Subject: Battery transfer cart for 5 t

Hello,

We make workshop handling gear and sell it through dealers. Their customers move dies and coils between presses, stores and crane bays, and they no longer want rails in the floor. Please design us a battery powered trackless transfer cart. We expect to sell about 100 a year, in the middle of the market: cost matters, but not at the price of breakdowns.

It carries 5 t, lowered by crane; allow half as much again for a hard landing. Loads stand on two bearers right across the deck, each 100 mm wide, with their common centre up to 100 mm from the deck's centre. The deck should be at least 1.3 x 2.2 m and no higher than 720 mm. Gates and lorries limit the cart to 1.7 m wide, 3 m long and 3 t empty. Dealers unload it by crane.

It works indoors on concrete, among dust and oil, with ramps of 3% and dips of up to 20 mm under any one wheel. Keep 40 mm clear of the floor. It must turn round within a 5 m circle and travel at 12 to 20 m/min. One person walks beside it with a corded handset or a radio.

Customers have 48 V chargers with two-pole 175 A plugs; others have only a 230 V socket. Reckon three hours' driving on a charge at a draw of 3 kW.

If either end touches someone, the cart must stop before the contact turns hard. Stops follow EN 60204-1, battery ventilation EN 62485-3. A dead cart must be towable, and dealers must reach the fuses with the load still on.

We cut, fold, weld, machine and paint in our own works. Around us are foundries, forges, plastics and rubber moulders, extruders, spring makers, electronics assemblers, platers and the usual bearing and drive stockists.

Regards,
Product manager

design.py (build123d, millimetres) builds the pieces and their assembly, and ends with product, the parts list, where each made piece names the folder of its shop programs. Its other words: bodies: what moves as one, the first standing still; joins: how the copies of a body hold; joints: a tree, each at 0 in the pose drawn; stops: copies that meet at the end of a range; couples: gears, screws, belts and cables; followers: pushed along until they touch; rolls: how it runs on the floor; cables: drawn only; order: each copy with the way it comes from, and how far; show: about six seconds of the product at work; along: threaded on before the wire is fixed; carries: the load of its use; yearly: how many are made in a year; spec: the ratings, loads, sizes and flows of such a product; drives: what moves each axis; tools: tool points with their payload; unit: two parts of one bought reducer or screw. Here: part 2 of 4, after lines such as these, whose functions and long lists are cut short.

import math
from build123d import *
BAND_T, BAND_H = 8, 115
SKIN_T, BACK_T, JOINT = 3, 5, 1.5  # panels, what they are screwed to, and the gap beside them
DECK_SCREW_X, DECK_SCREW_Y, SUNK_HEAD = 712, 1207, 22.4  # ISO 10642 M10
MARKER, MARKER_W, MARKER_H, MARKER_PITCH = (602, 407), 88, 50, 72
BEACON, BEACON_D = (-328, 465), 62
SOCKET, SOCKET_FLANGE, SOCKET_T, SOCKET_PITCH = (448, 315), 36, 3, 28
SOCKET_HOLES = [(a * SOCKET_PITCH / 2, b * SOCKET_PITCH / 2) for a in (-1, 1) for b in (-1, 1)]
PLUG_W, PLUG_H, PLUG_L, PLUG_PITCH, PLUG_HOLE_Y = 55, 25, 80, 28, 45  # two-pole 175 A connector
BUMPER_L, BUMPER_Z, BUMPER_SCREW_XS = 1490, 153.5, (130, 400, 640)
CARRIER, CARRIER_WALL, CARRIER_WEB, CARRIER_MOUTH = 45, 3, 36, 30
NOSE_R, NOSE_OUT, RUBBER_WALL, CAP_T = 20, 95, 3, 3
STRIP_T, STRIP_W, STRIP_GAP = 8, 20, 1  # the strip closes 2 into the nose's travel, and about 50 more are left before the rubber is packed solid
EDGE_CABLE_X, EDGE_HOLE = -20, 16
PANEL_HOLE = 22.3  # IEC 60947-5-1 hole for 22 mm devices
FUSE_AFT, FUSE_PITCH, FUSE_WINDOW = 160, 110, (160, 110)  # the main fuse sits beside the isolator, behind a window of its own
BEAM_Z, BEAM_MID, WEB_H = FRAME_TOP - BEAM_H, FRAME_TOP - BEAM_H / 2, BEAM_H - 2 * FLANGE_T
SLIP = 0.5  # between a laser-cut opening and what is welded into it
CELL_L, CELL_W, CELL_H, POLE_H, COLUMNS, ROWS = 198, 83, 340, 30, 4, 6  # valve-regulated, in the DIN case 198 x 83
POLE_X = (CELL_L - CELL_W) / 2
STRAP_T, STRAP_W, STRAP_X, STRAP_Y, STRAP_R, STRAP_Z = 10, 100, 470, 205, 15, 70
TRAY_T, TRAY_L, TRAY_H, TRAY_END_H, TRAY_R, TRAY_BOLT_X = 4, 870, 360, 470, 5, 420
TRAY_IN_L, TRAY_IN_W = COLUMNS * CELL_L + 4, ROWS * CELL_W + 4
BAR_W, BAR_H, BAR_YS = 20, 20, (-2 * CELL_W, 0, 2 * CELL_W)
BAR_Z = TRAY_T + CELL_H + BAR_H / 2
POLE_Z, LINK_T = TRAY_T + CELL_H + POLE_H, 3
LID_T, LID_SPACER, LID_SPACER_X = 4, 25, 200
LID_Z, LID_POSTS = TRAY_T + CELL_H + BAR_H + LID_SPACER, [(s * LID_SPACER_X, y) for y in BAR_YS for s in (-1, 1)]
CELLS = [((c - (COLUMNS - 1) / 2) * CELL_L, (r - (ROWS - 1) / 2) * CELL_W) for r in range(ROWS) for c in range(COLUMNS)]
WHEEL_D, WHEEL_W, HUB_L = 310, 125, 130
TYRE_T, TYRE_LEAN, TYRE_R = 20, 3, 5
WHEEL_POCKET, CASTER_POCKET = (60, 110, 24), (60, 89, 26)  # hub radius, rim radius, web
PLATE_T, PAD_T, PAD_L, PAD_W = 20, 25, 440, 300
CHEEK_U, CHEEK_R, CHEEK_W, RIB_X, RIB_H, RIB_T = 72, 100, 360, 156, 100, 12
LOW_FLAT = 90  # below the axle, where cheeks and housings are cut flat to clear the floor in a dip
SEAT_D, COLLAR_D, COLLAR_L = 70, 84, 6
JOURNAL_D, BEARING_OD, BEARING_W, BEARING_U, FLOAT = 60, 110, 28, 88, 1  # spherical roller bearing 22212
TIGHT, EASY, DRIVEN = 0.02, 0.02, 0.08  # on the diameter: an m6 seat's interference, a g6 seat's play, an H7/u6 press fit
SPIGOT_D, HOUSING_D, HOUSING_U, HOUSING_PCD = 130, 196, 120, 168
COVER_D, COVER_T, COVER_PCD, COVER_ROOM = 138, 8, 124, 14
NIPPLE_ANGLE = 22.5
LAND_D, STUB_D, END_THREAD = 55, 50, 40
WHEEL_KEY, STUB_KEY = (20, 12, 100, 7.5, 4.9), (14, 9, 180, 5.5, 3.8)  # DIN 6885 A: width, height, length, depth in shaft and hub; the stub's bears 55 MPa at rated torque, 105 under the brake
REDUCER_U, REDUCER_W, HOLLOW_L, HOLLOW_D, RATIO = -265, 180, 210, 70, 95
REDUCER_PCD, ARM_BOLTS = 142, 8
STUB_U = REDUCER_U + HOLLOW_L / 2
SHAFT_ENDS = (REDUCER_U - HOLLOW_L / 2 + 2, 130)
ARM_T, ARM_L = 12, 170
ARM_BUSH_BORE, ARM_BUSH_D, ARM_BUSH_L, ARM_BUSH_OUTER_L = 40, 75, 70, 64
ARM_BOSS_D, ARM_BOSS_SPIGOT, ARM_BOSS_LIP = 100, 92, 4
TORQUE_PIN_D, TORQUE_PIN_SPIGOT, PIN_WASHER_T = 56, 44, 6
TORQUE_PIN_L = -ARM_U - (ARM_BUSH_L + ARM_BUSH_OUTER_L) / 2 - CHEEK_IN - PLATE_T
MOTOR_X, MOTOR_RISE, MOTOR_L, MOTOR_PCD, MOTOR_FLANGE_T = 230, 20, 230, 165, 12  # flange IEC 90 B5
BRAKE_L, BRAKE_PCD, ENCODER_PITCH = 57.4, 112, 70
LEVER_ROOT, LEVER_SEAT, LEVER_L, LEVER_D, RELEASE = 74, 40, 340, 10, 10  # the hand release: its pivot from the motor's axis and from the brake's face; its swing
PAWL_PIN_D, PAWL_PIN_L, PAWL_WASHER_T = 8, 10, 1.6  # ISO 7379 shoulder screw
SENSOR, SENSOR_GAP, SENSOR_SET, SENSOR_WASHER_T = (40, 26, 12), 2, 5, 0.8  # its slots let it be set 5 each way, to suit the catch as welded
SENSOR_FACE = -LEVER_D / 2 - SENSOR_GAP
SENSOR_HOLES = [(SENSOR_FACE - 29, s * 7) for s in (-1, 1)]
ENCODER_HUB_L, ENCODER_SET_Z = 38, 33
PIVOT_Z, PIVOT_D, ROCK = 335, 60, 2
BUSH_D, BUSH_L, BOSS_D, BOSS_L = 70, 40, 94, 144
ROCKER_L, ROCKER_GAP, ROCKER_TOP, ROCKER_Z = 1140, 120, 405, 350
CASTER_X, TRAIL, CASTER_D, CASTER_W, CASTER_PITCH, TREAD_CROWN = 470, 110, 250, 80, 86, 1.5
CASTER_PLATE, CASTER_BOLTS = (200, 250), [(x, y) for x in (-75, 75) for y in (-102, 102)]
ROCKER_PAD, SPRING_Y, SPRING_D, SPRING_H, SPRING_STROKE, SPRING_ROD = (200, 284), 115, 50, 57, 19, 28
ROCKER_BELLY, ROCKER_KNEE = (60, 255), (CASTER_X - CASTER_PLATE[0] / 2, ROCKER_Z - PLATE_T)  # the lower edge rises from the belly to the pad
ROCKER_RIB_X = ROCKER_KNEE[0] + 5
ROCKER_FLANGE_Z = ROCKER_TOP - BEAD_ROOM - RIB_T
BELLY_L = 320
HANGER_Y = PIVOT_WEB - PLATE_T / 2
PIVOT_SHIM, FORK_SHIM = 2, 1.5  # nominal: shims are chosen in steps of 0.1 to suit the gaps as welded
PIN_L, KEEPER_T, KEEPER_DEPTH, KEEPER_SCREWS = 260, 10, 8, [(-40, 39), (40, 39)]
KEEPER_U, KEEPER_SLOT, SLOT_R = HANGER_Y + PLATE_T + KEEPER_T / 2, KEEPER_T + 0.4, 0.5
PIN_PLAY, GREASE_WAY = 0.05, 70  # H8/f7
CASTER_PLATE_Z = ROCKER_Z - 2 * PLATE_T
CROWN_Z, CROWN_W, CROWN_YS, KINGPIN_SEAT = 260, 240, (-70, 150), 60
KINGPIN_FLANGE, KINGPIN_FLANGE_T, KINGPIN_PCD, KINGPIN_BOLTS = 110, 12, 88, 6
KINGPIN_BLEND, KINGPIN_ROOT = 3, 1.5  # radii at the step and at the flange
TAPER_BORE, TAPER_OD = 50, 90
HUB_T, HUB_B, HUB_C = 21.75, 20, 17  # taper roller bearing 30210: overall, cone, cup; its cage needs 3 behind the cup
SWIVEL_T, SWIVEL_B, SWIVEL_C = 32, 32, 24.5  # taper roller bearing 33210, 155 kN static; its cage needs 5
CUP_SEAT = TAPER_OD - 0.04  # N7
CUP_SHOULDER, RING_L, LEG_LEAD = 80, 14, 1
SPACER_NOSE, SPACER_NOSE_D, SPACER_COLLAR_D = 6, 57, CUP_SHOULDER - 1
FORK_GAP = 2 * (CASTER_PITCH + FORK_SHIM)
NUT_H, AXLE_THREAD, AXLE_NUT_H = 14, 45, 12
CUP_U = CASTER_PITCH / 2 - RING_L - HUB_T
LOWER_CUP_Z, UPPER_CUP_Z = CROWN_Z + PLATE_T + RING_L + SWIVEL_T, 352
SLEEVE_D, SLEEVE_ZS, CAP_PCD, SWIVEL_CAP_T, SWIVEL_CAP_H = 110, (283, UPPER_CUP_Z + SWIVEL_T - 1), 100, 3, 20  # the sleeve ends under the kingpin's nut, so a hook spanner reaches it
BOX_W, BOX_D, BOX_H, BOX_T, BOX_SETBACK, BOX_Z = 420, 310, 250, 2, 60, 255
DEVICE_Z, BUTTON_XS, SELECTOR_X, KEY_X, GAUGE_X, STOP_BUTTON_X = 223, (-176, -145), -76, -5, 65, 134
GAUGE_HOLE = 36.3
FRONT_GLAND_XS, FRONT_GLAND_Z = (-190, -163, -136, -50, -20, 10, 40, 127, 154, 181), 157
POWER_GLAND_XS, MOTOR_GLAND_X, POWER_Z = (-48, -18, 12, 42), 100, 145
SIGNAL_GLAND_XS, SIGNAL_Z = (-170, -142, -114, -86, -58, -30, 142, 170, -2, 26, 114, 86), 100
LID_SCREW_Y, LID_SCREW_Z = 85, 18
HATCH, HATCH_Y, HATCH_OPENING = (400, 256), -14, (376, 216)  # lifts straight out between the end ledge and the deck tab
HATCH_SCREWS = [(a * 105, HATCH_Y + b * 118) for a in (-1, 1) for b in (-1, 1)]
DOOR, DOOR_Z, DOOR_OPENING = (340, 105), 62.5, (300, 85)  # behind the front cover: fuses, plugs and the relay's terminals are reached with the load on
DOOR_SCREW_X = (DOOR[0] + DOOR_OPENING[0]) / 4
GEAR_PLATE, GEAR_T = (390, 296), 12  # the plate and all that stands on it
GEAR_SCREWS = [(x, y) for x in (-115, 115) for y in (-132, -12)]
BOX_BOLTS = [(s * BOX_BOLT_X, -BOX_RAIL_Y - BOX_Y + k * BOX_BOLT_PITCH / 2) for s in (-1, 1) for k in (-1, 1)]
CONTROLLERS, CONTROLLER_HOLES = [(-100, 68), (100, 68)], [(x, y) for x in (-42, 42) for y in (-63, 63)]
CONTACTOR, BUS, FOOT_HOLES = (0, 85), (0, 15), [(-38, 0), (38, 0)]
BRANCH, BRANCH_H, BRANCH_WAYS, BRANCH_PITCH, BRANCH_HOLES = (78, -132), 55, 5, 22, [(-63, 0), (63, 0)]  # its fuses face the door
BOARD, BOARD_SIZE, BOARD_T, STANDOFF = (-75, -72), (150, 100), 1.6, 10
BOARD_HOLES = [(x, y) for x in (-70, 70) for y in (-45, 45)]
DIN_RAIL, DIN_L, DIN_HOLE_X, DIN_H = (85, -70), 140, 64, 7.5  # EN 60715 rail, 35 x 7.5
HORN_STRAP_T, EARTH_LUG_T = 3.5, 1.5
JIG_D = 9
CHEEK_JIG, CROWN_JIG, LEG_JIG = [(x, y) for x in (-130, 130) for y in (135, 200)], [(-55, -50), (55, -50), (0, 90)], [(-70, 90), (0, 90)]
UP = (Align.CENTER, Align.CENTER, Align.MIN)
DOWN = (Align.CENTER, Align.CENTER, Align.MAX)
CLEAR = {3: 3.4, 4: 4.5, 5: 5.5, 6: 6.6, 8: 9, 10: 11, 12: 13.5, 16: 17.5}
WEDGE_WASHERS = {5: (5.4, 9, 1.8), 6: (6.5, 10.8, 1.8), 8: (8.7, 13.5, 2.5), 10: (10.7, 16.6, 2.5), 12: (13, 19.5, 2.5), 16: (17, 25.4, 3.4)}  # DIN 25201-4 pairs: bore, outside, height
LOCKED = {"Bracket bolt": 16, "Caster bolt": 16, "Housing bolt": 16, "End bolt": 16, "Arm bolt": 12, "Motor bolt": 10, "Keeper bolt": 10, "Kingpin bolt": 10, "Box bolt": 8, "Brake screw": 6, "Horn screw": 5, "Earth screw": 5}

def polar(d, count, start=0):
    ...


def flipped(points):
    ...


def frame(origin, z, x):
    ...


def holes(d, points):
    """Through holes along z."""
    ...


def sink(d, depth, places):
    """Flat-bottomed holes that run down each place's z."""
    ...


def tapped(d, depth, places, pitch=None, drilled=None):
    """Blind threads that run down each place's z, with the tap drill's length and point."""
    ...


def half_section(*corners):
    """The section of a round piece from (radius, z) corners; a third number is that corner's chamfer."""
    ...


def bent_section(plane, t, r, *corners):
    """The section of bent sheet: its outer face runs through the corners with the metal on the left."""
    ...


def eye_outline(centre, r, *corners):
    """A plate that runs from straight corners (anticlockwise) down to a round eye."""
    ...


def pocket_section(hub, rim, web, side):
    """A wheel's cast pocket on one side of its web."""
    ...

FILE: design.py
def make_drive_tyre():
    r, w = WHEEL_D / 2, WHEEL_W / 2
    with BuildPart() as tyre:
        revolve(half_section((r - TYRE_T, -w), (r, TYRE_LEAN - w), (r, w - TYRE_LEAN), (r - TYRE_T, w)), Axis.Z)
        fillet(tyre.edges().filter_by(GeomType.CIRCLE).group_by(SortBy.RADIUS)[-1], TYRE_R)
    return tyre.part


def make_drive_shaft():
    j, m6, s, h = JOURNAL_D / 2, (JOURNAL_D + TIGHT) / 2, SEAT_D / 2, HUB_L / 2
    stub, seat = (STUB_D - EASY) / 2, (SEAT_D - EASY) / 2
    (inboard, outboard), seat_end, relief = SHAFT_ENDS, BEARING_U + BEARING_W - 1, 3.5
    with BuildPart() as shaft:
        revolve(half_section(
            (0, inboard), (stub, inboard, 1), (stub, STUB_U), (LAND_D / 2, STUB_U, 1), (LAND_D / 2, -outboard - FLOAT),
            (j, -outboard - FLOAT, 1.5), (j, -seat_end - FLOAT - relief), (j - 1.5, -seat_end - FLOAT - relief), (j - 1.5, -seat_end - FLOAT), (m6, -seat_end - FLOAT),  # M60x2
            (m6, -BEARING_U - FLOAT), (s, -BEARING_U - FLOAT, 1), (s, -h - COLLAR_L), (COLLAR_D / 2, -h - COLLAR_L, 0.5), (COLLAR_D / 2, -h, 0.5),
            (seat, -h), (seat, h - 1, 1), (m6, h - 1),
            (m6, seat_end), (j - 1.5, seat_end), (j - 1.5, seat_end + relief), (j, seat_end + relief), (j, outboard, 1.5), (0, outboard)), Axis.Z)  # M60x2
        for (b, _, length, depth, _), d, u in ((WHEEL_KEY, SEAT_D, 0), (STUB_KEY, STUB_D, REDUCER_U)):
            with BuildSketch(Plane((0, d / 2 - depth, u), x_dir=(0, 0, 1), z_dir=(0, 1, 0))):
                SlotOverall(length, b)
            extrude(amount=depth, mode=Mode.SUBTRACT)
        tapped(16, END_THREAD, [Pos(0, 0, inboard) * Rot(180, 0, 0)])
    return shaft.part


def make_wheel_spacer():
    bore, long = JOURNAL_D / 2 + 0.05, BEARING_U - HUB_L / 2
    with BuildPart() as spacer:
        revolve(half_section((bore, 0, 0.5), (COLLAR_D / 2, 0, 0.5), (COLLAR_D / 2, COLLAR_L, 0.5), (SEAT_D / 2, COLLAR_L), (SEAT_D / 2, long, 1), (bore, long, 0.5)), Axis.Z)
    return spacer.part


def make_bearing_housing():
    spigot, flange, seal = SPIGOT_D / 2 - 0.05, CHEEK_U + PLATE_T, CHEEK_U + 11
    with BuildPart() as housing:
        revolve(half_section((45, CHEEK_U, 1), (spigot, CHEEK_U, 1), (spigot, flange), (HOUSING_D / 2, flange, 1), (HOUSING_D / 2, HOUSING_U, 1), (BEARING_OD / 2, HOUSING_U, 1),
                             (BEARING_OD / 2, BEARING_U), (49, BEARING_U), (49, seal + 3), (41, seal + 3), (41, seal), (45, seal)), Axis.Z)
        holes(CLEAR[16], polar(HOUSING_PCD, 4, 45))
        tapped(6, 15, [Pos(x, y, HOUSING_U) for x, y in polar(COVER_PCD, 4)])
        with Locations((0, -LOW_FLAT)):
            Box(HOUSING_D, HOUSING_D, 3 * HOUSING_U, align=(Align.CENTER, Align.MAX, Align.CENTER), mode=Mode.SUBTRACT)
        grease = [Rot(0, 0, NIPPLE_ANGLE) * frame((HOUSING_D / 2, 0, BEARING_U + BEARING_W / 2), (1, 0, 0), (0, 1, 0))]
        sink(8, 10, grease)  # M8x1
        sink(7, (HOUSING_D - BEARING_OD) / 2 + 2, grease)
    return housing.part


def make_outer_cover():
    spigot, deep = BEARING_OD / 2 - 0.05, BEARING_U + BEARING_W - HOUSING_U  # the spigot clamps the outer ring
    with BuildPart() as cover:
        revolve(half_section((49, deep), (spigot, deep, 0.5), (spigot, 0), (COVER_D / 2, 0, 0.5), (COVER_D / 2, COVER_T, 0.5), (51, COVER_T), (51, COVER_ROOM + 5, 2), (0, COVER_ROOM + 5),
                             (0, COVER_ROOM), (44, COVER_ROOM), (44, 0), (49, 0)), Axis.Z)
        holes(CLEAR[6], polar(COVER_PCD, 4))
    return cover.part


def make_inner_cover():
    spigot, deep = BEARING_OD / 2 - 0.05, BEARING_U + BEARING_W + 2 * FLOAT - HOUSING_U  # the outer ring floats
    with BuildPart() as cover:
        revolve(half_section((49, deep), (spigot, deep, 0.5), (spigot, 0), (COVER_D / 2, 0, 0.5), (COVER_D / 2, COVER_T, 0.5), (51, COVER_T), (51, COVER_ROOM + 12, 2), (36, COVER_ROOM + 12, 0.8),
                             (36, COVER_ROOM + 3), (31, COVER_ROOM + 3), (31, COVER_ROOM), (44, COVER_ROOM), (44, 0), (49, 0)), Axis.Z)
        holes(CLEAR[6], polar(COVER_PCD, 4))
    return cover.part


def make_end_washer():
    with BuildPart() as washer:
        Cylinder(32, 8, align=UP)
        holes(CLEAR[16], [(0, 0)])
    return washer.part


def make_torque_arm():
    hub, eye = 92, 58
    with BuildPart() as arm:
        lean = math.asin((hub - eye) / ARM_L)
        with BuildSketch():
            Circle(hub)
            with Locations((0, ARM_L)):
                Circle(eye)
            flank = [(r * math.cos(lean), y + r * math.sin(lean)) for r, y in ((hub, 0), (eye, ARM_L))]
            Polygon(*flank, *flipped(flank)[::-1], align=None)
        extrude(amount=ARM_T)
        holes(HOLLOW_D + 10, [(0, 0)])
        holes(CLEAR[12], polar(REDUCER_PCD, ARM_BOLTS, 22.5))
        holes(ARM_BOSS_SPIGOT, [(0, ARM_L)])
    return arm.part


def make_arm_boss():  # z = 0 at the mouth, flush with the arm; it carries the whole length of the bush, which stops on its lip
    bore, lip, spigot, r, far = ARM_BUSH_D / 2, ARM_BUSH_D / 2 - 4, (ARM_BOSS_SPIGOT - SLIP) / 2, ARM_BOSS_D / 2, -ARM_BUSH_OUTER_L - ARM_BOSS_LIP
    with BuildPart() as boss:
        revolve(half_section((lip, far, 0.5), (r, far, 1), (r, -ARM_T), (spigot, -ARM_T), (spigot, 0, 1), (bore, 0, 1), (bore, -ARM_BUSH_OUTER_L), (lip, -ARM_BUSH_OUTER_L)), Axis.Z)  # H7
    return boss.part


def make_torque_pin():
    neck, tip = TORQUE_PIN_L + ARM_BUSH_L - 1, TORQUE_PIN_L + ARM_BUSH_L + PIN_WASHER_T + 24
    r, seat, spigot = TORQUE_PIN_D / 2, (ARM_BUSH_BORE - PIN_PLAY) / 2, TORQUE_PIN_SPIGOT / 2 - 0.15
    with BuildPart() as pin:  # the neck bends with 50 MPa under the brake; its root is eased
        revolve(half_section((0, 5 - PLATE_T), (spigot, 5 - PLATE_T, 1), (spigot, 0), (r, 0), (r, TORQUE_PIN_L, 2), (seat, TORQUE_PIN_L, 1.5), (seat, neck, 1),
                             (6.5, neck), (6.5, neck + 3), (8, neck + 3), (8, tip, 1.5), (0, tip)), Axis.Z)  # M16
    return pin.part


# ================================================================ rocker and casters
def make_rocker_plate():
    half = [ROCKER_BELLY, ROCKER_KNEE, (ROCKER_KNEE[0], ROCKER_Z), (ROCKER_L / 2, ROCKER_Z), (ROCKER_L / 2, ROCKER_TOP - 15), (ROCKER_RIB_X + 15, ROCKER_TOP)]
    with BuildPart() as plate:
        with BuildSketch():
            Polygon(*[(x, z - PIVOT_Z) for x, z in half + flipped(half)[::-1]], align=None)
        extrude(amount=PLATE_T)
        holes(BOSS_D + 0.1, [(0, 0)])
    return plate.part


def make_rocker_boss():
    half = BOSS_L / 2
    with BuildPart() as boss:
        revolve(half_section((BUSH_D / 2, -half, 0.8), (BOSS_D / 2, -half, 1), (BOSS_D / 2, half, 1), (BUSH_D / 2, half, 0.8)), Axis.Z)  # H7
    return boss.part


def make_rocker_rib():
    with BuildPart() as rib:
        Box(ROCKER_GAP, ROCKER_FLANGE_Z - ROCKER_Z, RIB_T, align=(Align.CENTER, Align.MIN, Align.MIN))
    return rib.part


def make_rocker_flange():
    with BuildPart() as flange:
        Box(2 * (ROCKER_RIB_X + RIB_T), ROCKER_GAP, RIB_T, align=UP)
    return flange.part


def make_rocker_belly():
    with BuildPart() as belly:
        Box(BELLY_L, ROCKER_GAP, RIB_T, align=(Align.MAX, Align.CENTER, Align.MIN))
    return belly.part


def caster_plate(size, bolt):
    with BuildPart() as plate:
        Box(*size, PLATE_T, align=UP)
        fillet(plate.edges().filter_by(Axis.Z), 20)
        holes(SLEEVE_D + SLIP, [(0, 0)])
        holes(bolt, CASTER_BOLTS)
    return plate.part


def make_rocker_pad():
    with BuildPart() as pad:
        add(caster_plate(ROCKER_PAD, CLEAR[16]))
        holes(12, [(0, SPRING_Y)])  # M12
    return pad.part


def make_caster_plate():
    return caster_plate(CASTER_PLATE, 16)  # M16


def make_rocker_bush():
    bore, body, flange = (PIVOT_D + DRIVEN) / 2, (BUSH_D + DRIVEN) / 2, HANGER_Y - PIVOT_SHIM - BOSS_L / 2 - 0.3  # pressing closes the bore to size
    with BuildPart() as bush:
        revolve(half_section((bore, -BUSH_L, 0.5), (body, -BUSH_L, 1), (body, 0), (39, 0), (39, flange, 0.5), (bore, flange, 1)), Axis.Z)
    return bush.part


def make_rocker_pin():
    r, half = (PIVOT_D - PIN_PLAY) / 2, PIN_L / 2
    with BuildPart() as pin:
        revolve(half_section((0, -half), (r, -half, 2), (r, half, 2), (0, half)), Axis.Z)
        with BuildSketch(Plane.YZ), Locations((PIVOT_D / 2 - KEEPER_DEPTH, KEEPER_U)):
            RectangleRounded(2 * KEEPER_DEPTH, KEEPER_SLOT, SLOT_R, align=(Align.MIN, Align.CENTER))
        extrude(amount=r, both=True, mode=Mode.SUBTRACT)
        tapped(8, 10, [Pos(0, 0, half), Pos(0, 0, -half) * Rot(180, 0, 0)], pitch=1, drilled=GREASE_WAY)  # M8x1
        sink(4, r, [frame((r, 0, s * (half - GREASE_WAY + 5)), (1, 0, 0), (0, 1, 0)) for s in (-1, 1)])
    return pin.part


def make_keeper():
    with BuildPart() as keeper:
        with BuildSketch(), Locations((0, PIVOT_D / 2 - KEEPER_DEPTH + 0.2)):
            RectangleRounded(116, 34, 4, align=(Align.CENTER, Align.MIN))
        extrude(amount=KEEPER_T)
        holes(CLEAR[10], KEEPER_SCREWS)
    return keeper.part


def make_swivel_sleeve():  # a 6 mm fillet all round joins the collar to the caster plate: 76 MPa under the trail's 4.2 kN m at 38 kN
    (low, high), seat, r = SLEEVE_ZS, CUP_SEAT / 2, SLEEVE_D / 2
    with BuildPart() as sleeve:
        revolve(half_section((seat, low, 0.8), (65, low, 2), (65, CASTER_PLATE_Z, 0.5), (r, CASTER_PLATE_Z),
                             (r, high, 0.8), (seat, high, 0.8), (seat, UPPER_CUP_Z), (CUP_SHOULDER / 2, UPPER_CUP_Z), (CUP_SHOULDER / 2, LOWER_CUP_Z), (seat, LOWER_CUP_Z)), Axis.Z)
        tapped(5, 12, [Pos(x, y, high) for x, y in polar(CAP_PCD, 4, 45)])
    return sleeve.part


def make_swivel_cap():
    flange, room, t, high = SLEEVE_D / 2 + 3, 39, SWIVEL_CAP_T, SWIVEL_CAP_H
    with BuildPart() as cap:
        revolve(half_section((room, 0, 0.5), (flange, 0, 0.5), (flange, t, 0.5), (room + 4, t), (room + 4, high, 1.5), (0, high), (0, high - t), (room, high - t)), Axis.Z)
        holes(CLEAR[5], polar(CAP_PCD, 4, 45))
    return cap.part


def make_fork_crown():
    with BuildPart() as crown:
        with BuildSketch(), Locations((0, CROWN_YS[0])):
            RectangleRounded(CROWN_W, CROWN_YS[1] - CROWN_YS[0], 12, align=(Align.CENTER, Align.MIN))
        extrude(amount=PLATE_T)
        holes(KINGPIN_SEAT, [(0, 0)])  # H7
        chamfer(crown.faces().sort_by(Axis.Z)[0].inner_wires()[0].edges(), KINGPIN_ROOT)
        holes(10, polar(KINGPIN_PCD, KINGPIN_BOLTS))  # M10
        holes(JIG_D, CROWN_JIG)
    return crown.part


def make_fork_leg():
    top = CROWN_Z - CASTER_D / 2
    with BuildPart() as leg:
        extrude(eye_outline((0, 0), 52, (CROWN_YS[1] - TRAIL - 12, top), (CROWN_YS[0] - TRAIL + 12, top), (CROWN_YS[0] - TRAIL + 12, top - 15)), amount=PLATE_T)
        holes(TAPER_BORE, [(0, 0)])  # H7
        chamfer(leg.faces().sort_by(Axis.Z)[-1].inner_wires()[0].edges(), LEG_LEAD)
        holes(JIG_D, LEG_JIG)
    return leg.part


def make_kingpin():  # the load stands still on the cones, so they slide on and the nut clamps them; the flange's bolts take the trail's moment
    r, g6, seat, cone = TAPER_BORE / 2, (TAPER_BORE - EASY) / 2, (KINGPIN_SEAT + DRIVEN) / 2, UPPER_CUP_Z + SWIVEL_T - 1
    flange, low, step = KINGPIN_FLANGE / 2, CROWN_Z - KINGPIN_FLANGE_T, CROWN_Z + PLATE_T - KINGPIN_BLEND
    with BuildPart() as pin:
        revolve(half_section((0, low), (flange, low, 1), (flange, CROWN_Z), (seat, CROWN_Z), (seat, step, 1), (g6, step),
                             (g6, cone), (r - 1.2, cone), (r - 1.2, cone + 2.5), (r, cone + 2.5), (r, cone + 15, 1.2), (0, cone + 15)), Axis.Z)  # M50x1.5
        for corner, radius in (((g6, 0, step), KINGPIN_BLEND), ((seat, 0, CROWN_Z), KINGPIN_ROOT)):
            fillet(pin.edges().filter_by(GeomType.CIRCLE).sort_by_distance(corner)[0], radius)
        sink(CLEAR[10], KINGPIN_FLANGE_T, [Pos(x, y, CROWN_Z) for x, y in polar(KINGPIN_PCD, KINGPIN_BOLTS)])
    return pin.part


def make_caster_axle():
    r, leg, end = (TAPER_BORE - EASY) / 2, FORK_GAP / 2 + PLATE_T, AXLE_THREAD / 2
    with BuildPart() as axle:
        revolve(half_section((0, -leg - 10), (34, -leg - 10, 2), (34, -leg), (r, -leg),
                             (r, leg - 2, 1), (end - 1.2, leg - 2), (end - 1.2, leg + 0.5), (end, leg + 0.5), (end, leg + 14, 1.2), (0, leg + 14)), Axis.Z)  # M45x1.5
    return axle.part


def make_seal_ring():
    bore = TAPER_BORE / 2 + 0.05
    with BuildPart() as ring:
        revolve(half_section((bore, 0, 0.5), (35, 0, 0.5), (35, RING_L, 1.5), (bore, RING_L, 0.5)), Axis.Z)
    return ring.part


def cone_spacer(long):
    """Faced to suit its two bearings, for 0.05 of end float. Its collar keeps it within 0.5 of the axis until the pin comes; its noses leave the cages 4.25 behind the cups in a hub, 6 in a swivel."""
    bore, nose, collar, half = TAPER_BORE / 2 + 0.1, SPACER_NOSE_D / 2, SPACER_COLLAR_D / 2, long / 2
    with BuildPart() as spacer:
        revolve(half_section((bore, -half, 1), (nose, -half, 0.5), (nose, SPACER_NOSE - half), (collar, SPACER_NOSE - half),
                             (collar, half - SPACER_NOSE), (nose, half - SPACER_NOSE), (nose, half, 0.5), (bore, half, 1)), Axis.Z)
    return spacer.part


def make_cone_spacer():
    return cone_spacer(2 * (CUP_U + HUB_T - HUB_B))


def make_swivel_spacer():
    return cone_spacer(UPPER_CUP_Z - LOWER_CUP_Z + 2 * (SWIVEL_T - SWIVEL_B))


def make_caster_centre():
    r, w, seat = CASTER_D / 2 - TYRE_T, CASTER_W / 2, CUP_SEAT / 2
    with BuildPart() as wheel:
        revolve(half_section((seat, -w, 0.8), (r, -w), (r, w), (seat, w, 0.8), (seat, CUP_U), (CUP_SHOULDER / 2, CUP_U), (CUP_SHOULDER / 2, -CUP_U), (seat, -CUP_U)), Axis.Z)
        for side in (-1, 1):
            revolve(pocket_section(*CASTER_POCKET, side), Axis.Z, mode=Mode.SUBTRACT)
    return wheel.part


def make_caster_tyre():
    r, w = CASTER_D / 2, CASTER_W / 2
    shoulders = [(r - TREAD_CROWN, s * (w - TYRE_LEAN)) for s in (1, -1)]
    with BuildPart() as tyre:
        with BuildSketch(Plane.XZ) as section:
            with BuildLine():
                Polyline(shoulders[0], (r - TYRE_T, w), (r - TYRE_T, -w), shoulders[1])
                ThreePointArc(shoulders[1], (r, 0), shoulders[0])
            make_face()
            fillet(section.vertices().group_by(Axis.X)[-1], TYRE_R)
        revolve(axis=Axis.Z)
    return tyre.part


# ================================================================ battery
def make_tray():
    y = TRAY_IN_W / 2 + TRAY_T
    with BuildPart() as tray:
        extrude(bent_section(Plane.YZ, TRAY_T, TRAY_R, (-y, TRAY_H), (-y, 0), (y, 0), (y, TRAY_H)), amount=TRAY_L / 2, both=True)
        holes(CLEAR[10], [(s * TRAY_BOLT_X, k * STRAP_Y) for s in (-1, 1) for k in (-1, 1)])
    return tray.part


def make_tray_end():
    y, knee = TRAY_IN_W / 2, TRAY_H + 20
    half = [(y - 8, TRAY_T), (y, TRAY_T + 8), (y, knee), (y - 60, TRAY_END_H)]  # the cut corners drain the tray
    with BuildPart() as end:
        with BuildSketch():
            Polygon(*half, *flipped(half)[::-1], align=None)
        extrude(amount=TRAY_T)
        holes(30, [(s * 150, TRAY_END_H - 35) for s in (-1, 1)])  # for crane hooks, above the lid
        holes(CLEAR[8], [(y, BAR_Z) for y in BAR_YS])
    return end.part


def make_hold_down_bar():
    with BuildPart() as bar:
        Box(BAR_W, BAR_H, TRAY_IN_L)
        tapped(8, 24, [Pos(0, 0, TRAY_IN_L / 2), Pos(0, 0, -TRAY_IN_L / 2) * Rot(180, 0, 0)])
        sink(6, BAR_H, [frame((0, BAR_H / 2, s * LID_SPACER_X), (0, 1, 0), (1, 0, 0)) for s in (-1, 1)])  # M6
    return bar.part


def make_battery_lid():  # covers every link, pole bolt and lug; gas leaves all round its edge and over each valve
    with BuildPart() as lid:
        with BuildSketch():
            RectangleRounded(TRAY_IN_L - 4, TRAY_IN_W + 2 * TRAY_T, 5)
        extrude(amount=LID_T)
        holes(10, CELLS)
        holes(CLEAR[6], LID_POSTS)
    return lid.part


def make_cell_link():
    with BuildPart() as link:
        with BuildSketch():
            SlotCenterToCenter(CELL_W, 30)
        extrude(amount=LINK_T)
        holes(CLEAR[10], [(-CELL_W / 2, 0), (CELL_W / 2, 0)])
    return link.part


# ================================================================ control box
def front(x, z):
    return frame((x, -BOX_D / 2, z), (0, -1, 0), (1, 0, 0))


def back(x, z):
    return frame((x, BOX_D / 2, z), (0, 1, 0), (-1, 0, 0))


def flanks(x):
    return [frame((s * x, k * LID_SCREW_Y, LID_SCREW_Z), (s, 0, 0), (0, 1, 0)) for s in (-1, 1) for k in (-1, 1)]


SMALL_GLANDS = [front(x, FRONT_GLAND_Z) for x in FRONT_GLAND_XS] + [back(x, POWER_Z) for x in POWER_GLAND_XS] + [back(x, SIGNAL_Z) for x in SIGNAL_GLAND_XS]
LARGE_GLANDS = [back(s * MOTOR_GLAND_X, POWER_Z) for s in (-1, 1)]
DEVICES = [front(x, DEVICE_Z) for x in (*BUTTON_XS, SELECTOR_X, KEY_X, STOP_BUTTON_X)]
CONTROLLER_SCREWS = [(x + a, y + b) for x, y in CONTROLLERS for a, b in CONTROLLER_HOLES]
FOOT_SCREWS = [(x + a, y + b) for (x, y), feet in ((CONTACTOR, FOOT_HOLES), (BUS, FOOT_HOLES), (BRANCH, BRANCH_HOLES)) for a, b in feet]
DOOR_SCREWS = [front(s * DOOR_SCREW_X, DOOR_Z) for s in (-1, 1)]
RAIL_SCREWS = [(DIN_RAIL[0] + s * DIN_HOLE_X, DIN_RAIL[1]) for s in (-1, 1)]
STANDOFFS = [(BOARD[0] + x, BOARD[1] + y) for x, y in BOARD_HOLES]


def make_control_box():
    x, y, high, lip, tab = BOX_W / 2 - BOX_T, BOX_D / 2, BOX_H - BOX_T, 30, LID_SCREW_Y + 20
    with BuildPart() as box:
        extrude(bent_section(Plane.YZ, BOX_T, BOX_T, (-y, high), (-y, 0), (y, 0), (y, high)), amount=x, both=True)
        fillet(box.edges().filter_by(Axis.Y).group_by(Axis.Z)[-1], 3)
        with Locations((-x, 0), (x, 0)):  # bend reliefs
            Box(8 * BOX_T, 2 * tab + 3 * BOX_T, BOX_T, align=UP, mode=Mode.SUBTRACT)
        extrude(bent_section(Plane.XZ, BOX_T, BOX_T, (-x, lip), (-x, 0), (x, 0), (x, lip)), amount=tab, both=True)
        sink(PANEL_HOLE, BOX_T, DEVICES)
        sink(GAUGE_HOLE, BOX_T, [front(GAUGE_X, DEVICE_Z)])
        sink(16.2, BOX_T, SMALL_GLANDS)
        sink(25.2, BOX_T, LARGE_GLANDS)
        with BuildSketch(Plane(front(0, DOOR_Z))):
            RectangleRounded(*DOOR_OPENING, 10)
        extrude(amount=-BOX_T, mode=Mode.SUBTRACT)
        sink(6.4, BOX_T, flanks(x) + DOOR_SCREWS)  # for M5 clinch nuts
        holes(CLEAR[4], GEAR_SCREWS)
        holes(CLEAR[8], BOX_BOLTS)
    return box.part


def make_box_lid():
    x = BOX_W / 2
    with BuildPart() as lid:
        extrude(bent_section(Plane.XZ, BOX_T, BOX_T, (x, 2 * BOX_T), (x, BOX_H), (-x, BOX_H), (-x, 2 * BOX_T)), amount=BOX_D / 2, both=True)
        sink(CLEAR[5], BOX_T, flanks(x))
        with BuildSketch(Plane.XY.offset(BOX_H)), Locations((0, HATCH_Y)):
            RectangleRounded(*HATCH_OPENING, 10)
        extrude(amount=-BOX_T, mode=Mode.SUBTRACT)
        holes(6.4, HATCH_SCREWS)  # for M5 clinch nuts
    return lid.part


def make_box_door():
    with BuildPart() as door:
        with BuildSketch():
            RectangleRounded(*DOOR, 6)
        extrude(amount=BOX_T)
        holes(CLEAR[5], [(s * DOOR_SCREW_X, 0) for s in (-1, 1)])
    return door.part


def make_box_hatch():  # the harness is wired through it
    with BuildPart() as hatch:
        with BuildSketch(), Locations((0, HATCH_Y)):
            RectangleRounded(*HATCH, 6)
        extrude(amount=BOX_T)
        holes(CLEAR[5], HATCH_SCREWS)
    return hatch.part


def make_gear_plate():  # spreads the controllers' heat into the floor and rails
    with BuildPart() as plate:
        Box(*GEAR_PLATE, GEAR_T, align=UP)
        fillet(plate.edges().filter_by(Axis.Z), 6)
        holes(8, BOX_BOLTS)  # M8
        holes(5, CONTROLLER_SCREWS + FOOT_SCREWS)  # M5
        holes(4, GEAR_SCREWS + RAIL_SCREWS)  # M4
        holes(3, STANDOFFS)  # M3
    return plate.part


def make_control_board():
    with BuildPart() as board:
        Box(*BOARD_SIZE, BOARD_T, align=UP)
        holes(3.2, BOARD_HOLES)
    return board.part


# ================================================================ bought: fasteners
def hexagon(af, z0, z1):
    with BuildPart() as prism:
        with BuildSketch(Plane.XY.offset(z0)):
            RegularPolygon(af / 2, 6, major_radius=False)
        extrude(amount=z1 - z0)
    return prism.part


def shank(d, length):
    revolve(half_section((0, 0), (0, -length), (d / 2, -length, min(0.6, 0.12 * d)), (d / 2, 0)), Axis.Z)


def make_bolt(d, length):  # ISO 4017
    af, high = {8: (13, 5.3), 10: (16, 6.4), 12: (18, 7.5), 16: (24, 10)}[d]
    with BuildPart() as bolt:
        add(hexagon(af, 0, high))
        shank(d, length)
    return bolt.part


def make_cap_screw(d, length):  # ISO 4762
    head, key = {5: (8.5, 4), 6: (10, 5), 16: (24, 14)}[d]
    with BuildPart() as screw:
        revolve(half_section((0, 0), (head / 2, 0), (head / 2, d, 0.1 * d), (0, d)), Axis.Z)
        add(hexagon(key, 0.45 * d, d), mode=Mode.SUBTRACT)
        shank(d, length)
    return screw.part


def make_pan_screw(d, length):  # ISO 7045
    head, high = {3: (5.6, 2.4), 4: (8, 3.1), 5: (9.5, 3.7), 6: (12, 4.6)}[d]
    with BuildPart() as screw:
        Cylinder(head / 2, high, align=UP)
        fillet(screw.edges().sort_by(Axis.Z)[-1], 0.55 * high)
        with Locations(Pos(0, 0, high), Pos(0, 0, high) * Rot(0, 0, 90)):
            Box(0.5 * head, 0.16 * d, 0.55 * high, align=DOWN, mode=Mode.SUBTRACT)
        shank(d, length)
    return screw.part

def make_countersunk_screw(length):  # ISO 10642 M10
    with BuildPart() as screw:
        revolve(half_section((0, 0), (0, -length), (5, -length, 1), (5, 5 - SUNK_HEAD / 2), (SUNK_HEAD / 2, 0)), Axis.Z)
        add(hexagon(6, -4.4, 0), mode=Mode.SUBTRACT)
    return screw.part


def make_shoulder_screw():  # ISO 7379, M6; the shoulder stands on z = 0
    with BuildPart() as screw:
        revolve(half_section((0, 0), (PAWL_PIN_D / 2, 0), (PAWL_PIN_D / 2, PAWL_PIN_L), (6.5, PAWL_PIN_L), (6.5, PAWL_PIN_L + 5.5, 0.6), (0, PAWL_PIN_L + 5.5)), Axis.Z)
        add(hexagon(4, PAWL_PIN_L + 2.2, PAWL_PIN_L + 5.5), mode=Mode.SUBTRACT)
        shank(6, 11)
    return screw.part


def make_set_screw(d, length):  # ISO 4026
    with BuildPart() as screw:
        shank(d, length)
        add(hexagon(d / 2, -1.5, 0), mode=Mode.SUBTRACT)
    return screw.part


def make_nut(d, af, high):
    with BuildPart() as nut:
        add(hexagon(af, 0, high))
        holes(d, [(0, 0)])
    return nut.part


def make_locking_nut(d, af, high, total):  # ISO 10511
    with BuildPart() as nut:
        add(hexagon(af, 0, high))
        Cylinder(0.47 * af, total, align=UP)
        chamfer(nut.edges().sort_by(Axis.Z)[-1], 0.07 * af)
        holes(d, [(0, 0)])
    return nut.part


def make_ring(bore, outside, high):
    with BuildPart() as ring:
        Cylinder(outside / 2, high, align=UP)
        holes(bore, [(0, 0)])
    return ring.part


def make_wedge_washer(bolt):
    return make_ring(*WEDGE_WASHERS[LOCKED[bolt]])


def make_slotted_nut(d, outside, high):
    with BuildPart() as nut:
        revolve(half_section((d / 2, 0), (outside / 2, 0, 0.3 * high), (outside / 2, high), (d / 2, high)), Axis.Z)
        with PolarLocations(outside / 2, 4):
            Box(0.07 * outside, 0.09 * outside, high, align=UP, mode=Mode.SUBTRACT)
    return nut.part


def make_clinch_nut():  # M5
    with BuildPart() as nut:
        revolve(half_section((2.5, -0.9), (3.2, -0.9), (3.2, 0), (4.35, 0), (4.35, 2), (2.5, 2)), Axis.Z)
    return nut.part


def make_standoff():
    with BuildPart() as standoff:
        add(hexagon(5.5, 0, STANDOFF))
        shank(3, 6)
        sink(3, 7, [Pos(0, 0, STANDOFF)])
    return standoff.part


def make_dowel():  # ISO 2338 16 x 40
    with BuildPart() as dowel:
        revolve(half_section((0, 0), (8, 0, 1), (8, 40, 1), (0, 40)), Axis.Z)
    return dowel.part


def make_key(b, h, length, *_):
    with BuildPart() as key:
        with BuildSketch():
            SlotOverall(length, b)
        extrude(amount=h)
    return key.part


def make_grease_nipple():  # JB/T 7940.1, M8x1
    with BuildPart() as nipple:
        add(hexagon(9, 0, 3))
        revolve(half_section((0, -5.5), (4, -5.5), (4, 0), (2.2, 3), (2.2, 6), (3.25, 7.5), (3.25, 8.5), (1.5, 10.5), (0, 10.5)), Axis.Z)
    return nipple.part


GREASE_NIPPLE_D = 8  # thread, major diameter
GREASE_NIPPLE_DEEP = 5.5  # length of the thread
GREASE_NIPPLE_AF = 9  # hexagon, across flats
GREASE_NIPPLE_BODY = 12.5  # height of the hexagon
GREASE_NIPPLE_ANGLE = 90  # the head's lean from the thread's axis
GREASE_NIPPLE_Z = 8.0  # height at which the head's axis leaves the thread's
GREASE_NIPPLE_OUT = 4.5  # along the head's axis to its foot
GREASE_NIPPLE_HEAD = 6.5  # diameter of the head's bead, which the coupler grips


def make_grease_nipple_nipple():
    lean = math.radians(GREASE_NIPPLE_ANGLE)
    along = (math.sin(lean), 0, math.cos(lean))
    with BuildPart() as nipple:
        Cylinder(GREASE_NIPPLE_D / 2, GREASE_NIPPLE_DEEP, align=(Align.CENTER, Align.CENTER, Align.MAX))
        chamfer(nipple.edges().group_by(Axis.Z)[0], 0.6)
        with BuildSketch():
            RegularPolygon(GREASE_NIPPLE_AF / 2, 6, major_radius=False, rotation=30)  # a flat faces +x
        extrude(amount=GREASE_NIPPLE_BODY)
        with BuildSketch(Plane(origin=(0, 0, GREASE_NIPPLE_Z), x_dir=(along[2], 0, -along[0]), z_dir=(0, -1, 0))):  # half the head
            f = GREASE_NIPPLE_OUT
            Polygon((0, 0), (3, 0), (3, f), (2.45, f + 1.4), (2.45, f + 2.8), (GREASE_NIPPLE_HEAD / 2, f + 3.8), (GREASE_NIPPLE_HEAD / 2, f + 4.9), (1.6, f + 7.5), (0, f + 7.5), align=None)
        revolve(axis=Axis((0, 0, GREASE_NIPPLE_Z), along))
        with Locations(Plane(origin=(0, 0, GREASE_NIPPLE_Z), x_dir=(along[2], 0, -along[0]), z_dir=along).offset(GREASE_NIPPLE_OUT + 7.5)):
            Cylinder(1, 1, mode=Mode.SUBTRACT)
            with Locations((0, 0, -0.9)):
                Sphere(0.9)  # the ball that closes it
        with Locations((0, 0, -GREASE_NIPPLE_DEEP)):
            Cylinder(1.25, GREASE_NIPPLE_DEEP + GREASE_NIPPLE_Z, align=(Align.CENTER, Align.CENTER, Align.MIN), mode=Mode.SUBTRACT)
    return nipple.part


# ================================================================ bought: springs and bushes
def make_arm_bush():
    bore, sleeve, r, step = ARM_BUSH_BORE / 2, ARM_BUSH_BORE / 2 + 5, (ARM_BUSH_D + DRIVEN) / 2, (ARM_BUSH_L - ARM_BUSH_OUTER_L) / 2
    with BuildPart() as bush:
        revolve(half_section((bore, 0, 2), (sleeve, 0), (sleeve, step), (r, step, 1), (r, ARM_BUSH_L - step, 1), (sleeve, ARM_BUSH_L - step), (sleeve, ARM_BUSH_L), (bore, ARM_BUSH_L, 2)), Axis.Z)
    return bush.part


PISTON_R, PISTON_ZS = 17, (SPRING_H - 20, SPRING_H - 12)


def make_spring_body():
    r, guide, bore, floor = SPRING_D / 2, SPRING_ROD / 2 + 0.05, PISTON_R + 0.05, PISTON_ZS[0] - SPRING_STROKE
    with BuildPart() as body:
        revolve(half_section((0, 0), (r, 0, 1), (r, SPRING_H, 1), (guide, SPRING_H), (guide, PISTON_ZS[1]), (bore, PISTON_ZS[1]), (bore, floor), (0, floor)), Axis.Z)
        shank(12, 16)
        with Locations((0, -r, 30), (0, r, 30)):
            Box(SPRING_D, 4, 14, mode=Mode.SUBTRACT)  # spanner flats
    return body.part


def make_spring_rod():
    r, top = SPRING_ROD / 2, BEAM_Z - ROCKER_Z
    with BuildPart() as rod:
        revolve(half_section((0, PISTON_ZS[0]), (PISTON_R, PISTON_ZS[0]), (PISTON_R, PISTON_ZS[1]), (r, PISTON_ZS[1]), (r, top - 0.5), (r / 2, top), (0, top)), Axis.Z)  # crowned
    return rod.part


# ================================================================ bought: bearings and seals
def make_spherical_outer_ring():
    with BuildPart() as ring:
        revolve(half_section((45, -BEARING_W / 2), (BEARING_OD / 2, -BEARING_W / 2, 1), (BEARING_OD / 2, BEARING_W / 2, 1), (45, BEARING_W / 2)), Axis.Z)
        Sphere(50, mode=Mode.SUBTRACT)
    return ring.part


def make_spherical_inner_ring():
    with BuildPart() as ring:
        revolve(half_section((JOURNAL_D / 2, -BEARING_W / 2, 1), (36, -BEARING_W / 2), (38.6, 0), (36, BEARING_W / 2), (JOURNAL_D / 2, BEARING_W / 2, 1)), Axis.Z)
        with Locations(*[Rot(0, 0, 20 * k + 5 * s) * Rot(0, -9 * s, 0) * Pos(43.6, 0, 0) for k in range(18) for s in (-1, 1)]):
            Cylinder(6.05, 10)  # two rows of rollers
    return ring.part


TAPER_ANGLE, TAPER_LEAN = 16, 14.12  # outer race, and the rollers' axes
HUB_APEX, HUB_ROLLERS = -128, (143.5, 13, 19.2)  # where the cones meet; from there to the rollers' middles, their length, and the rib that guides them
SWIVEL_APEX, SWIVEL_ROLLERS = -124, (142, 21, 25.7)


def make_taper_cup(wide, apex):
    race = [0.04 + (z - apex) * math.tan(math.radians(TAPER_ANGLE)) for z in (0, wide)]
    with BuildPart() as cup:
        revolve(half_section((race[0], 0), (TAPER_OD / 2, 0, 1), (TAPER_OD / 2, wide), (race[1], wide)), Axis.Z)
    return cup.part


def make_taper_cone(overall, wide, apex, reach, long, rib):
    slope = math.tan(math.radians(TAPER_ANGLE - TAPER_LEAN))
    race = [0.3 + (z - apex) * math.tan(math.radians(2 * TAPER_LEAN - TAPER_ANGLE)) for z in (overall - wide, rib)]
    with BuildPart() as cone:
        revolve(half_section((TAPER_BORE / 2, overall - wide), (race[0], overall - wide), (race[1], rib), (35, rib), (35, overall), (TAPER_BORE / 2, overall, 1)), Axis.Z)
        with Locations(*[Rot(0, 0, 18 * k) * Pos(0, 0, apex) * Rot(0, TAPER_LEAN, 0) * Pos(0, 0, reach) for k in range(20)]):
            Cone((reach - long / 2) * slope, (reach + long / 2) * slope, long)
    return cone.part


def make_lip_seal(d, outside, w):  # DIN 3760 A; the air side lies on z = 0
    r, h = d / 2, (outside + 0.2 - d) / 2  # the rubber case is oversize
    case = [(0.93, 0), (1, 0.1), (1, 0.9), (0.93, 1), (0.76, 1), (0.72, 0.28)]
    lip = [(0.3, 0.28), (0.4, 0.7), (0.3, 0.95), (0.23, 0.95), (0, 0.72), (0.22, 0)]
    with BuildPart() as seal:
        revolve(half_section(*[(r + a * h, b * w) for a, b in case], *[(r + a * w, b * w) for a, b in lip]), Axis.Z)
    return seal.part


# ================================================================ bought: reducer, motor, brake, encoder
def input_axis(x):
    """A place on the motor's axis, in the reducer's coordinates; z points to the motor's tail."""
    return frame((x, MOTOR_RISE, 0), (1, 0, 0), (0, 0, -1))


def keyed_bore(d, b, depth, z0, z1):
    with Locations((0, 0, z0)):
        Cylinder(d / 2, z1 - z0, align=UP, mode=Mode.SUBTRACT)
        Box(b, d / 2 + depth, z1 - z0, align=(Align.CENTER, Align.MIN, Align.MIN), mode=Mode.SUBTRACT)


def reducer_outline(inset):
    nose, tail, top = 95 - inset, 190 - inset, 140 - inset
    with BuildSketch() as outline:
        Polygon((-nose, -nose), (tail, -nose), (tail, top), (-nose, top), align=None)
        for corner, r in (((-nose, -nose), 90), ((-nose, top), 120), ((tail, -nose), 45), ((tail, top), 45)):
            fillet(outline.vertices().sort_by_distance(corner)[0], r - inset)
    return outline.sketch


def make_reducer_case():
    with BuildPart() as case:
        extrude(reducer_outline(0), amount=REDUCER_W / 2, both=True)
        with Locations(input_axis(180)):
            Cylinder(62, MOTOR_X - 180, align=UP)
        with Locations(input_axis(MOTOR_X)):
            Cylinder(100, 16, align=DOWN)
        with Locations((90, 140, 0)):
            add(Rot(-90, 0, 0) * hexagon(22, 0, 12))  # oil plug and breather
        extrude(reducer_outline(12), amount=REDUCER_W / 2 - 24, both=True, mode=Mode.SUBTRACT)
        holes(HOLLOW_D + 0.2, [(0, 0)])
        sink(45.2, MOTOR_X - 150, [input_axis(MOTOR_X)])
        sink(75.2, 16.2, [input_axis(MOTOR_X - 33.9)])
        sink(130.1, 4, [input_axis(MOTOR_X)])
        sink(10, 16, [input_axis(MOTOR_X) * Pos(x, y) for x, y in polar(MOTOR_PCD, 4, 45)])
        sink(12, 21, [Rot(turn, 0, 0) * Pos(x, y, REDUCER_W / 2) for x, y in polar(REDUCER_PCD, ARM_BOLTS, 22.5) for turn in (0, 180)])
    return case.part


def make_reducer_output():
    with BuildPart() as output:
        Cylinder(HOLLOW_D / 2, HOLLOW_L)
        revolve(half_section((30, 20), (77, 20), (80, 30), (80, 60), (30, 60)), Axis.Z)
        keyed_bore(STUB_D, STUB_KEY[0], STUB_KEY[4], -HOLLOW_L / 2, HOLLOW_L / 2)
    return output.part


def make_reducer_input():  # z = 0 at the motor's flange
    with BuildPart() as pinion:
        revolve(half_section((0, -168), (19, -168, 3), (19, -138, 3), (14, -138), (14, -78), (22.5, -78), (22.5, -50), (37.5, -50), (37.5, -34), (22.5, -34), (22.5, -5), (0, -5)), Axis.Z)  # with its bearing
        keyed_bore(24, 8, 3.3, -54, -5)
    return pinion.part


def make_motor_stator():
    with BuildPart() as stator:
        revolve(half_section((12.6, -3.5), (65, -3.5, 0.5), (65, 0), (100, 0), (100, MOTOR_FLANGE_T), (66, MOTOR_FLANGE_T), (66, MOTOR_L, 2), (12.6, MOTOR_L),
                             (12.6, MOTOR_L - 25), (40.5, MOTOR_L - 25), (40.5, 35), (12.6, 35)), Axis.Z)
        with Locations(*[Rot(0, 0, a + b) * Pos(70, 0, 30) for a in (0, 180, 270) for b in (-24, -12, 0, 12, 24)]):
            Box(16, 4, MOTOR_L - 50, align=UP)  # cooling fins
        with Locations((0, 85, MOTOR_L - 70)):
            Box(76, 50, 80)  # terminal box
        holes(CLEAR[10], polar(MOTOR_PCD, 4, 45))
        sink(6, 16, [Pos(x, y, MOTOR_L) for x, y in polar(BRAKE_PCD, 3, 30)])
    return stator.part


def make_motor_rotor():
    tail = MOTOR_L + BRAKE_L - 5
    with BuildPart() as rotor:
        revolve(half_section((0, -50), (12, -50, 1), (12, -4), (12.5, -4), (12.5, 45), (40, 45), (40, MOTOR_L - 35), (12.5, MOTOR_L - 35), (12.5, MOTOR_L),
                             (10, MOTOR_L), (10, tail, 1), (6, tail), (6, tail + 45, 0.5), (0, tail + 45)), Axis.Z)
        for b, top, z0, z1 in ((8, 15, -46, -8), (6, 12.5, MOTOR_L + 9, MOTOR_L + 29)):  # its two keys
            with Locations((0, 0, z0)):
                Box(b, top, z1 - z0, align=(Align.CENTER, Align.MIN, Align.MIN))
    return rotor.part


def make_brake_body():
    with BuildPart() as brake:
        revolve(half_section((17.5, 0), (64, 0), (64, 9), (17.5, 9)), Axis.Z)  # flange
        revolve(half_section((17.5, 18), (64, 18), (64, BRAKE_L, 1.3), (17.5, BRAKE_L)), Axis.Z)  # armature and magnet
        with Locations(*polar(BRAKE_PCD, 3, 30)):
            Cylinder(4.9, 20, align=UP)  # spacer sleeves
        with Locations((0, 70, 40)):
            Box(26, 16, 22)  # plug socket
        with Locations(*[frame((s * LEVER_ROOT, 0, LEVER_SEAT), (0, 1, 0), (s, 0, 0)) for s in (-1, 1)]):  # the release lever fits on either side
            with Locations((-3, 0)):
                Box(22, 22, 24)
            Box(18, 22, 12.6, mode=Mode.SUBTRACT)
            Cylinder(3.2, 24, mode=Mode.SUBTRACT)
        holes(6.4, polar(BRAKE_PCD, 3, 30))
        sink(4, 10, [Pos(x, y, BRAKE_L) for x, y in polar(ENCODER_PITCH, 2)])
    return brake.part


def make_brake_lever():  # about its pivot
    with BuildPart() as lever:
        Cylinder(8, 12)
        Cylinder(3, 24)
        with Locations(frame((0, 0, 0), (1, 0, 0), (0, 1, 0))):
            Cylinder(LEVER_D / 2, LEVER_L, align=UP)
        with Locations((LEVER_L, 0)):
            Sphere(12.5)
    return lever.part


def make_release_sensor():  # as it lies on the catch; it looks aft at the lever
    with BuildPart() as sensor:
        with Locations((SENSOR_FACE, 0)):
            Box(*SENSOR, align=(Align.MAX, Align.CENTER, Align.CENTER))
        chamfer(sensor.edges().filter_by(Axis.Z), 1)
        holes(CLEAR[4], SENSOR_HOLES)
    return sensor.part


def make_brake_disc():
    with BuildPart() as disc:
        revolve(half_section((0, 9.3), (47, 9.3), (47, 17.7), (17, 17.7), (17, 29), (0, 29)), Axis.Z)  # released: an air gap on each side
        keyed_bore(20, 6, 2.8, 9, 29)
    return disc.part


def make_encoder_body():
    with BuildPart() as encoder:
        with BuildSketch():
            SlotCenterToCenter(ENCODER_PITCH, 14)
        extrude(amount=3)
        Cylinder(29, 30, align=UP)
        with Locations(frame((0, 25, 18), (0, 1, 0), (1, 0, 0))):
            Cylinder(7, 18, align=UP)  # M12 socket
        holes(20.2, [(0, 0)])
        holes(CLEAR[4], polar(ENCODER_PITCH, 2))
    return encoder.part


ENCODER_SET = frame((10, 0, ENCODER_SET_Z), (1, 0, 0), (0, 1, 0))


def make_encoder_hub():
    with BuildPart() as hub:
        add(make_ring(12, 20, ENCODER_HUB_L))
        sink(4, 10, [ENCODER_SET])
    return hub.part


# ================================================================ bought: electrics
def make_cell():
    with BuildPart() as cell:
        Box(CELL_L - 0.4, CELL_W - 0.4, CELL_H, align=UP)
        chamfer(cell.edges().group_by(Axis.Z)[0], 3)
        with Locations((-POLE_X, 0, CELL_H), (POLE_X, 0, CELL_H)):
            Cylinder(14, POLE_H, align=UP)
        with Locations((0, 0, CELL_H)):
            Cylinder(17, 18, align=UP)  # valve
        sink(10, 22, [Pos(s * POLE_X, 0, CELL_H + POLE_H) for s in (-1, 1)])
    return cell.part


def make_cable_lug():
    with BuildPart() as lug:
        with BuildSketch(), Locations((0, -6)):
            SlotOverall(34, 22, rotation=90)
        extrude(amount=LINK_T)
        with Locations(frame((0, -16, 6.5), (0, -1, 0), (1, 0, 0))):
            Cylinder(6, 24, align=UP)
        holes(10.5, [(0, 0)])
    return lug.part


def make_earth_lug():
    with BuildPart() as lug:
        with BuildSketch(), Locations((-3, 0)):
            SlotOverall(17, 11)
        extrude(amount=EARTH_LUG_T)
        with Locations(frame((-8, 0, 3.5), (-1, 0, 0), (0, 1, 0))):
            Cylinder(3, 12, align=UP)
        holes(5.3, [(0, 0)])
    return lug.part


def make_fuse_holder():
    with BuildPart() as holder:
        Box(FUSE_PITCH + 20, 40, 6, align=UP)
        Box(FUSE_PITCH - 20, 40, 45, align=UP)
        holes(CLEAR[4], polar(FUSE_PITCH, 2))
    return holder.part


def make_isolator_body():
    with BuildPart() as body:
        with BuildSketch():
            RectangleRounded(68, 68, 12)
        extrude(amount=-45)
        Cylinder(11, 16, align=UP)
        with Locations((-18, 0, -45), (18, 0, -45)):
            Cylinder(6, 22, align=DOWN)  # studs
        sink(12.2, 14, [Pos(0, 0, 16)])
        sink(13.4, 5, [Pos(0, 0, 7)])  # the key's catch
    return body.part


def make_isolator_key():
    with BuildPart() as key:
        revolve(half_section((0, 2), (5.5, 2), (6.5, 6.8), (6, 6.8), (6, 18), (0, 18)), Axis.Z)
        Box(4, 14, 15, align=UP, mode=Mode.SUBTRACT)  # the slit lets the barbs give
        with BuildSketch(Plane.XY.offset(17)):
            SlotOverall(50, 13, rotation=90)
        extrude(amount=12)
    return key.part


def make_marker():
    with BuildPart() as lamp:
        with BuildSketch():
            RectangleRounded(MARKER_W, MARKER_H, 4)
        extrude(amount=6)
        with BuildSketch(Plane.XY.offset(6)):
            RectangleRounded(MARKER_W - 2, MARKER_H - 2, 3)
        with BuildSketch(Plane.XY.offset(17)):
            RectangleRounded(MARKER_W - 26, MARKER_H - 20, 3)
        loft()
        Cylinder(5, 12, align=DOWN)  # lead
        with Locations(*[(x, y, 17) for x, y in polar(MARKER_PITCH, 2)]):
            CounterBoreHole(CLEAR[3] / 2, 4.5, 11)
    return lamp.part


def make_beacon():
    r = BEACON_D / 2
    with BuildPart() as lamp:
        Cylinder(r, 8, align=UP)
        with BuildSketch(Plane.XZ):
            with BuildLine():
                Polyline((0, 40), (0, 8), (r - 2, 8), (r - 2, 18))
                RadiusArc((r - 2, 18), (7, 40), -22)
                Line((7, 40), (0, 40))
            make_face()
        revolve(axis=Axis.Z)
        with PolarLocations(r - 2.5, 12):
            Cylinder(2, 19, align=UP)  # flutes of the lens
        Cylinder(11, 16, align=DOWN)  # M22 barrel
    return lamp.part


def make_bezel(high):
    """The head of a 22 mm panel device, with its M22 barrel."""
    with BuildPart() as bezel:
        revolve(half_section((0, -16), (11, -16), (11, 0), (14.75, 0), (14.75, high, 1.5), (11.4, high), (11.4, 2), (0, 2)), Axis.Z)
    return bezel.part


def make_button():
    with BuildPart() as button:
        with Locations((0, 0, 2)):
            Cylinder(11.25, 9, align=UP)
        fillet(button.edges().sort_by(Axis.Z)[-1], 1.5)
    return button.part


def make_selector_handle():
    with BuildPart() as handle:
        with Locations((0, 0, 2)):
            Cylinder(11.25, 7.5, align=UP)
        with BuildSketch(Plane.XY.offset(9.5)):
            RectangleRounded(8, 26, 3.5, rotation=-45)
        extrude(amount=14)
    return handle.part


def make_key_lock():
    with BuildPart() as lock:
        revolve(half_section((0, 2), (11.25, 2), (11.25, 9, 0.5), (7, 9), (7, 12, 0.6), (0, 12)), Axis.Z)
        with Locations((0, 0, 12)):
            Box(2, 8, 6, rotation=(0, 0, 45), mode=Mode.SUBTRACT)  # keyway
    return lock.part


def make_mushroom():
    with BuildPart() as head:
        with Locations((0, 0, 20)):
            Cylinder(20, 19, align=UP)
        fillet(head.edges().sort_by(Axis.Z)[-1], 8)
        with Locations((0, 0, 7)):
            Cylinder(11.25, 14, align=UP)
        with BuildSketch(Plane.XY.offset(39)):
            for start in (0, 120, 240):
                SlotArc(CenterArc((0, 0), 8, start, 70), 1.4)  # twist to release
        extrude(amount=-0.7, mode=Mode.SUBTRACT)
    return head.part


def make_contacts():
    with BuildPart() as block:
        with Locations((0, 0, -12)):
            Box(29.5, 34, 10, align=DOWN)
            Box(20, 40, 35, align=DOWN)
        sink(22.1, 4, [Pos(0, 0, -12)])
    return block.part


def make_gauge():
    with BuildPart() as gauge:
        revolve(half_section((0, -35), (18, -35), (18, 0), (22, 0), (22, 7, 2), (18, 7), (17, 5), (0, 5)), Axis.Z)
        with Locations((0, 6, 5), (0, -6, 5)):
            Box(22, 7, 1, align=DOWN, mode=Mode.SUBTRACT)  # charge bar and hour meter
        with Locations((-8, 0, -35), (8, 0, -35)):
            Cylinder(2.5, 10, align=DOWN)  # terminals
    return gauge.part


def make_socket_shell():
    with BuildPart() as shell:
        with BuildSketch():
            RectangleRounded(SOCKET_FLANGE, SOCKET_FLANGE, 4)
        extrude(amount=SOCKET_T)
        revolve(half_section((0, -16), (12.5, -16), (12.5, 0), (14, 0), (14, 16, 1), (0, 16)), Axis.Z)
        holes(21, [(0, 0)])
        holes(CLEAR[3], SOCKET_HOLES)
    return shell.part


def make_socket_insert():
    with BuildPart() as insert:
        Cylinder(10.5, 32)
        sink(2, 10, [Pos(x, y, 16) for x, y in polar(5.5, 3, 30) + polar(14, 9)])
    return insert.part


def make_charge_connector():  # the mouth lies on y = 0
    with BuildPart() as plug:
        Box(PLUG_W, PLUG_L, PLUG_H, align=(Align.CENTER, Align.MIN, Align.MIN))
        fillet(plug.edges().filter_by(Axis.Y), 3)
        with BuildSketch(Plane.XZ), Locations((-13, PLUG_H / 2), (13, PLUG_H / 2)):
            RectangleRounded(21, 17, 4)
            with Locations((0, -6)):
                Rectangle(13, 7, mode=Mode.SUBTRACT)  # contact tongues
        extrude(amount=-28, mode=Mode.SUBTRACT)
        holes(CLEAR[6], [(s * PLUG_PITCH / 2, PLUG_HOLE_Y) for s in (-1, 1)])
    return plug.part


def make_switch_strip():
    with BuildPart() as strip:
        with Locations((CARRIER_WEB, 0)):
            Box(STRIP_T, STRIP_W, BUMPER_L - 2 * CAP_T, align=(Align.MIN, Align.CENTER, Align.CENTER))
    return strip.part


def make_gland(d, af, high, bore):
    with BuildPart() as gland:
        add(hexagon(af, 0, 5))
        add(hexagon(af, 8, high - 6))
        revolve(half_section((0, -8), (d / 2, -8), (d / 2, high - 6), (af / 2 - 0.5, high - 6), (af / 2 - 0.5, high, 3), (0, high)), Axis.Z)
        holes(bore, [(0, 0)])
    return gland.part


def make_grommet(hole, wall, lip):
    r = hole / 2
    with BuildPart() as grommet:
        revolve(half_section((r - 5, -wall - 2.5, 1), (r + lip, -wall - 2.5, 2), (r + lip, -wall), (r, -wall), (r, 0), (r + 5, 0), (r + 5, 3, 1), (r - 5, 3, 1)), Axis.Z)
    return grommet.part


def make_sleeved_grommet():
    with BuildPart() as grommet:
        add(make_grommet(EDGE_HOLE, BACK_T, 1.5))
        Cylinder(4.5, BAND_T + CARRIER_WALL + 2, align=DOWN)
        holes(6, [(0, 0)])
    return grommet.part
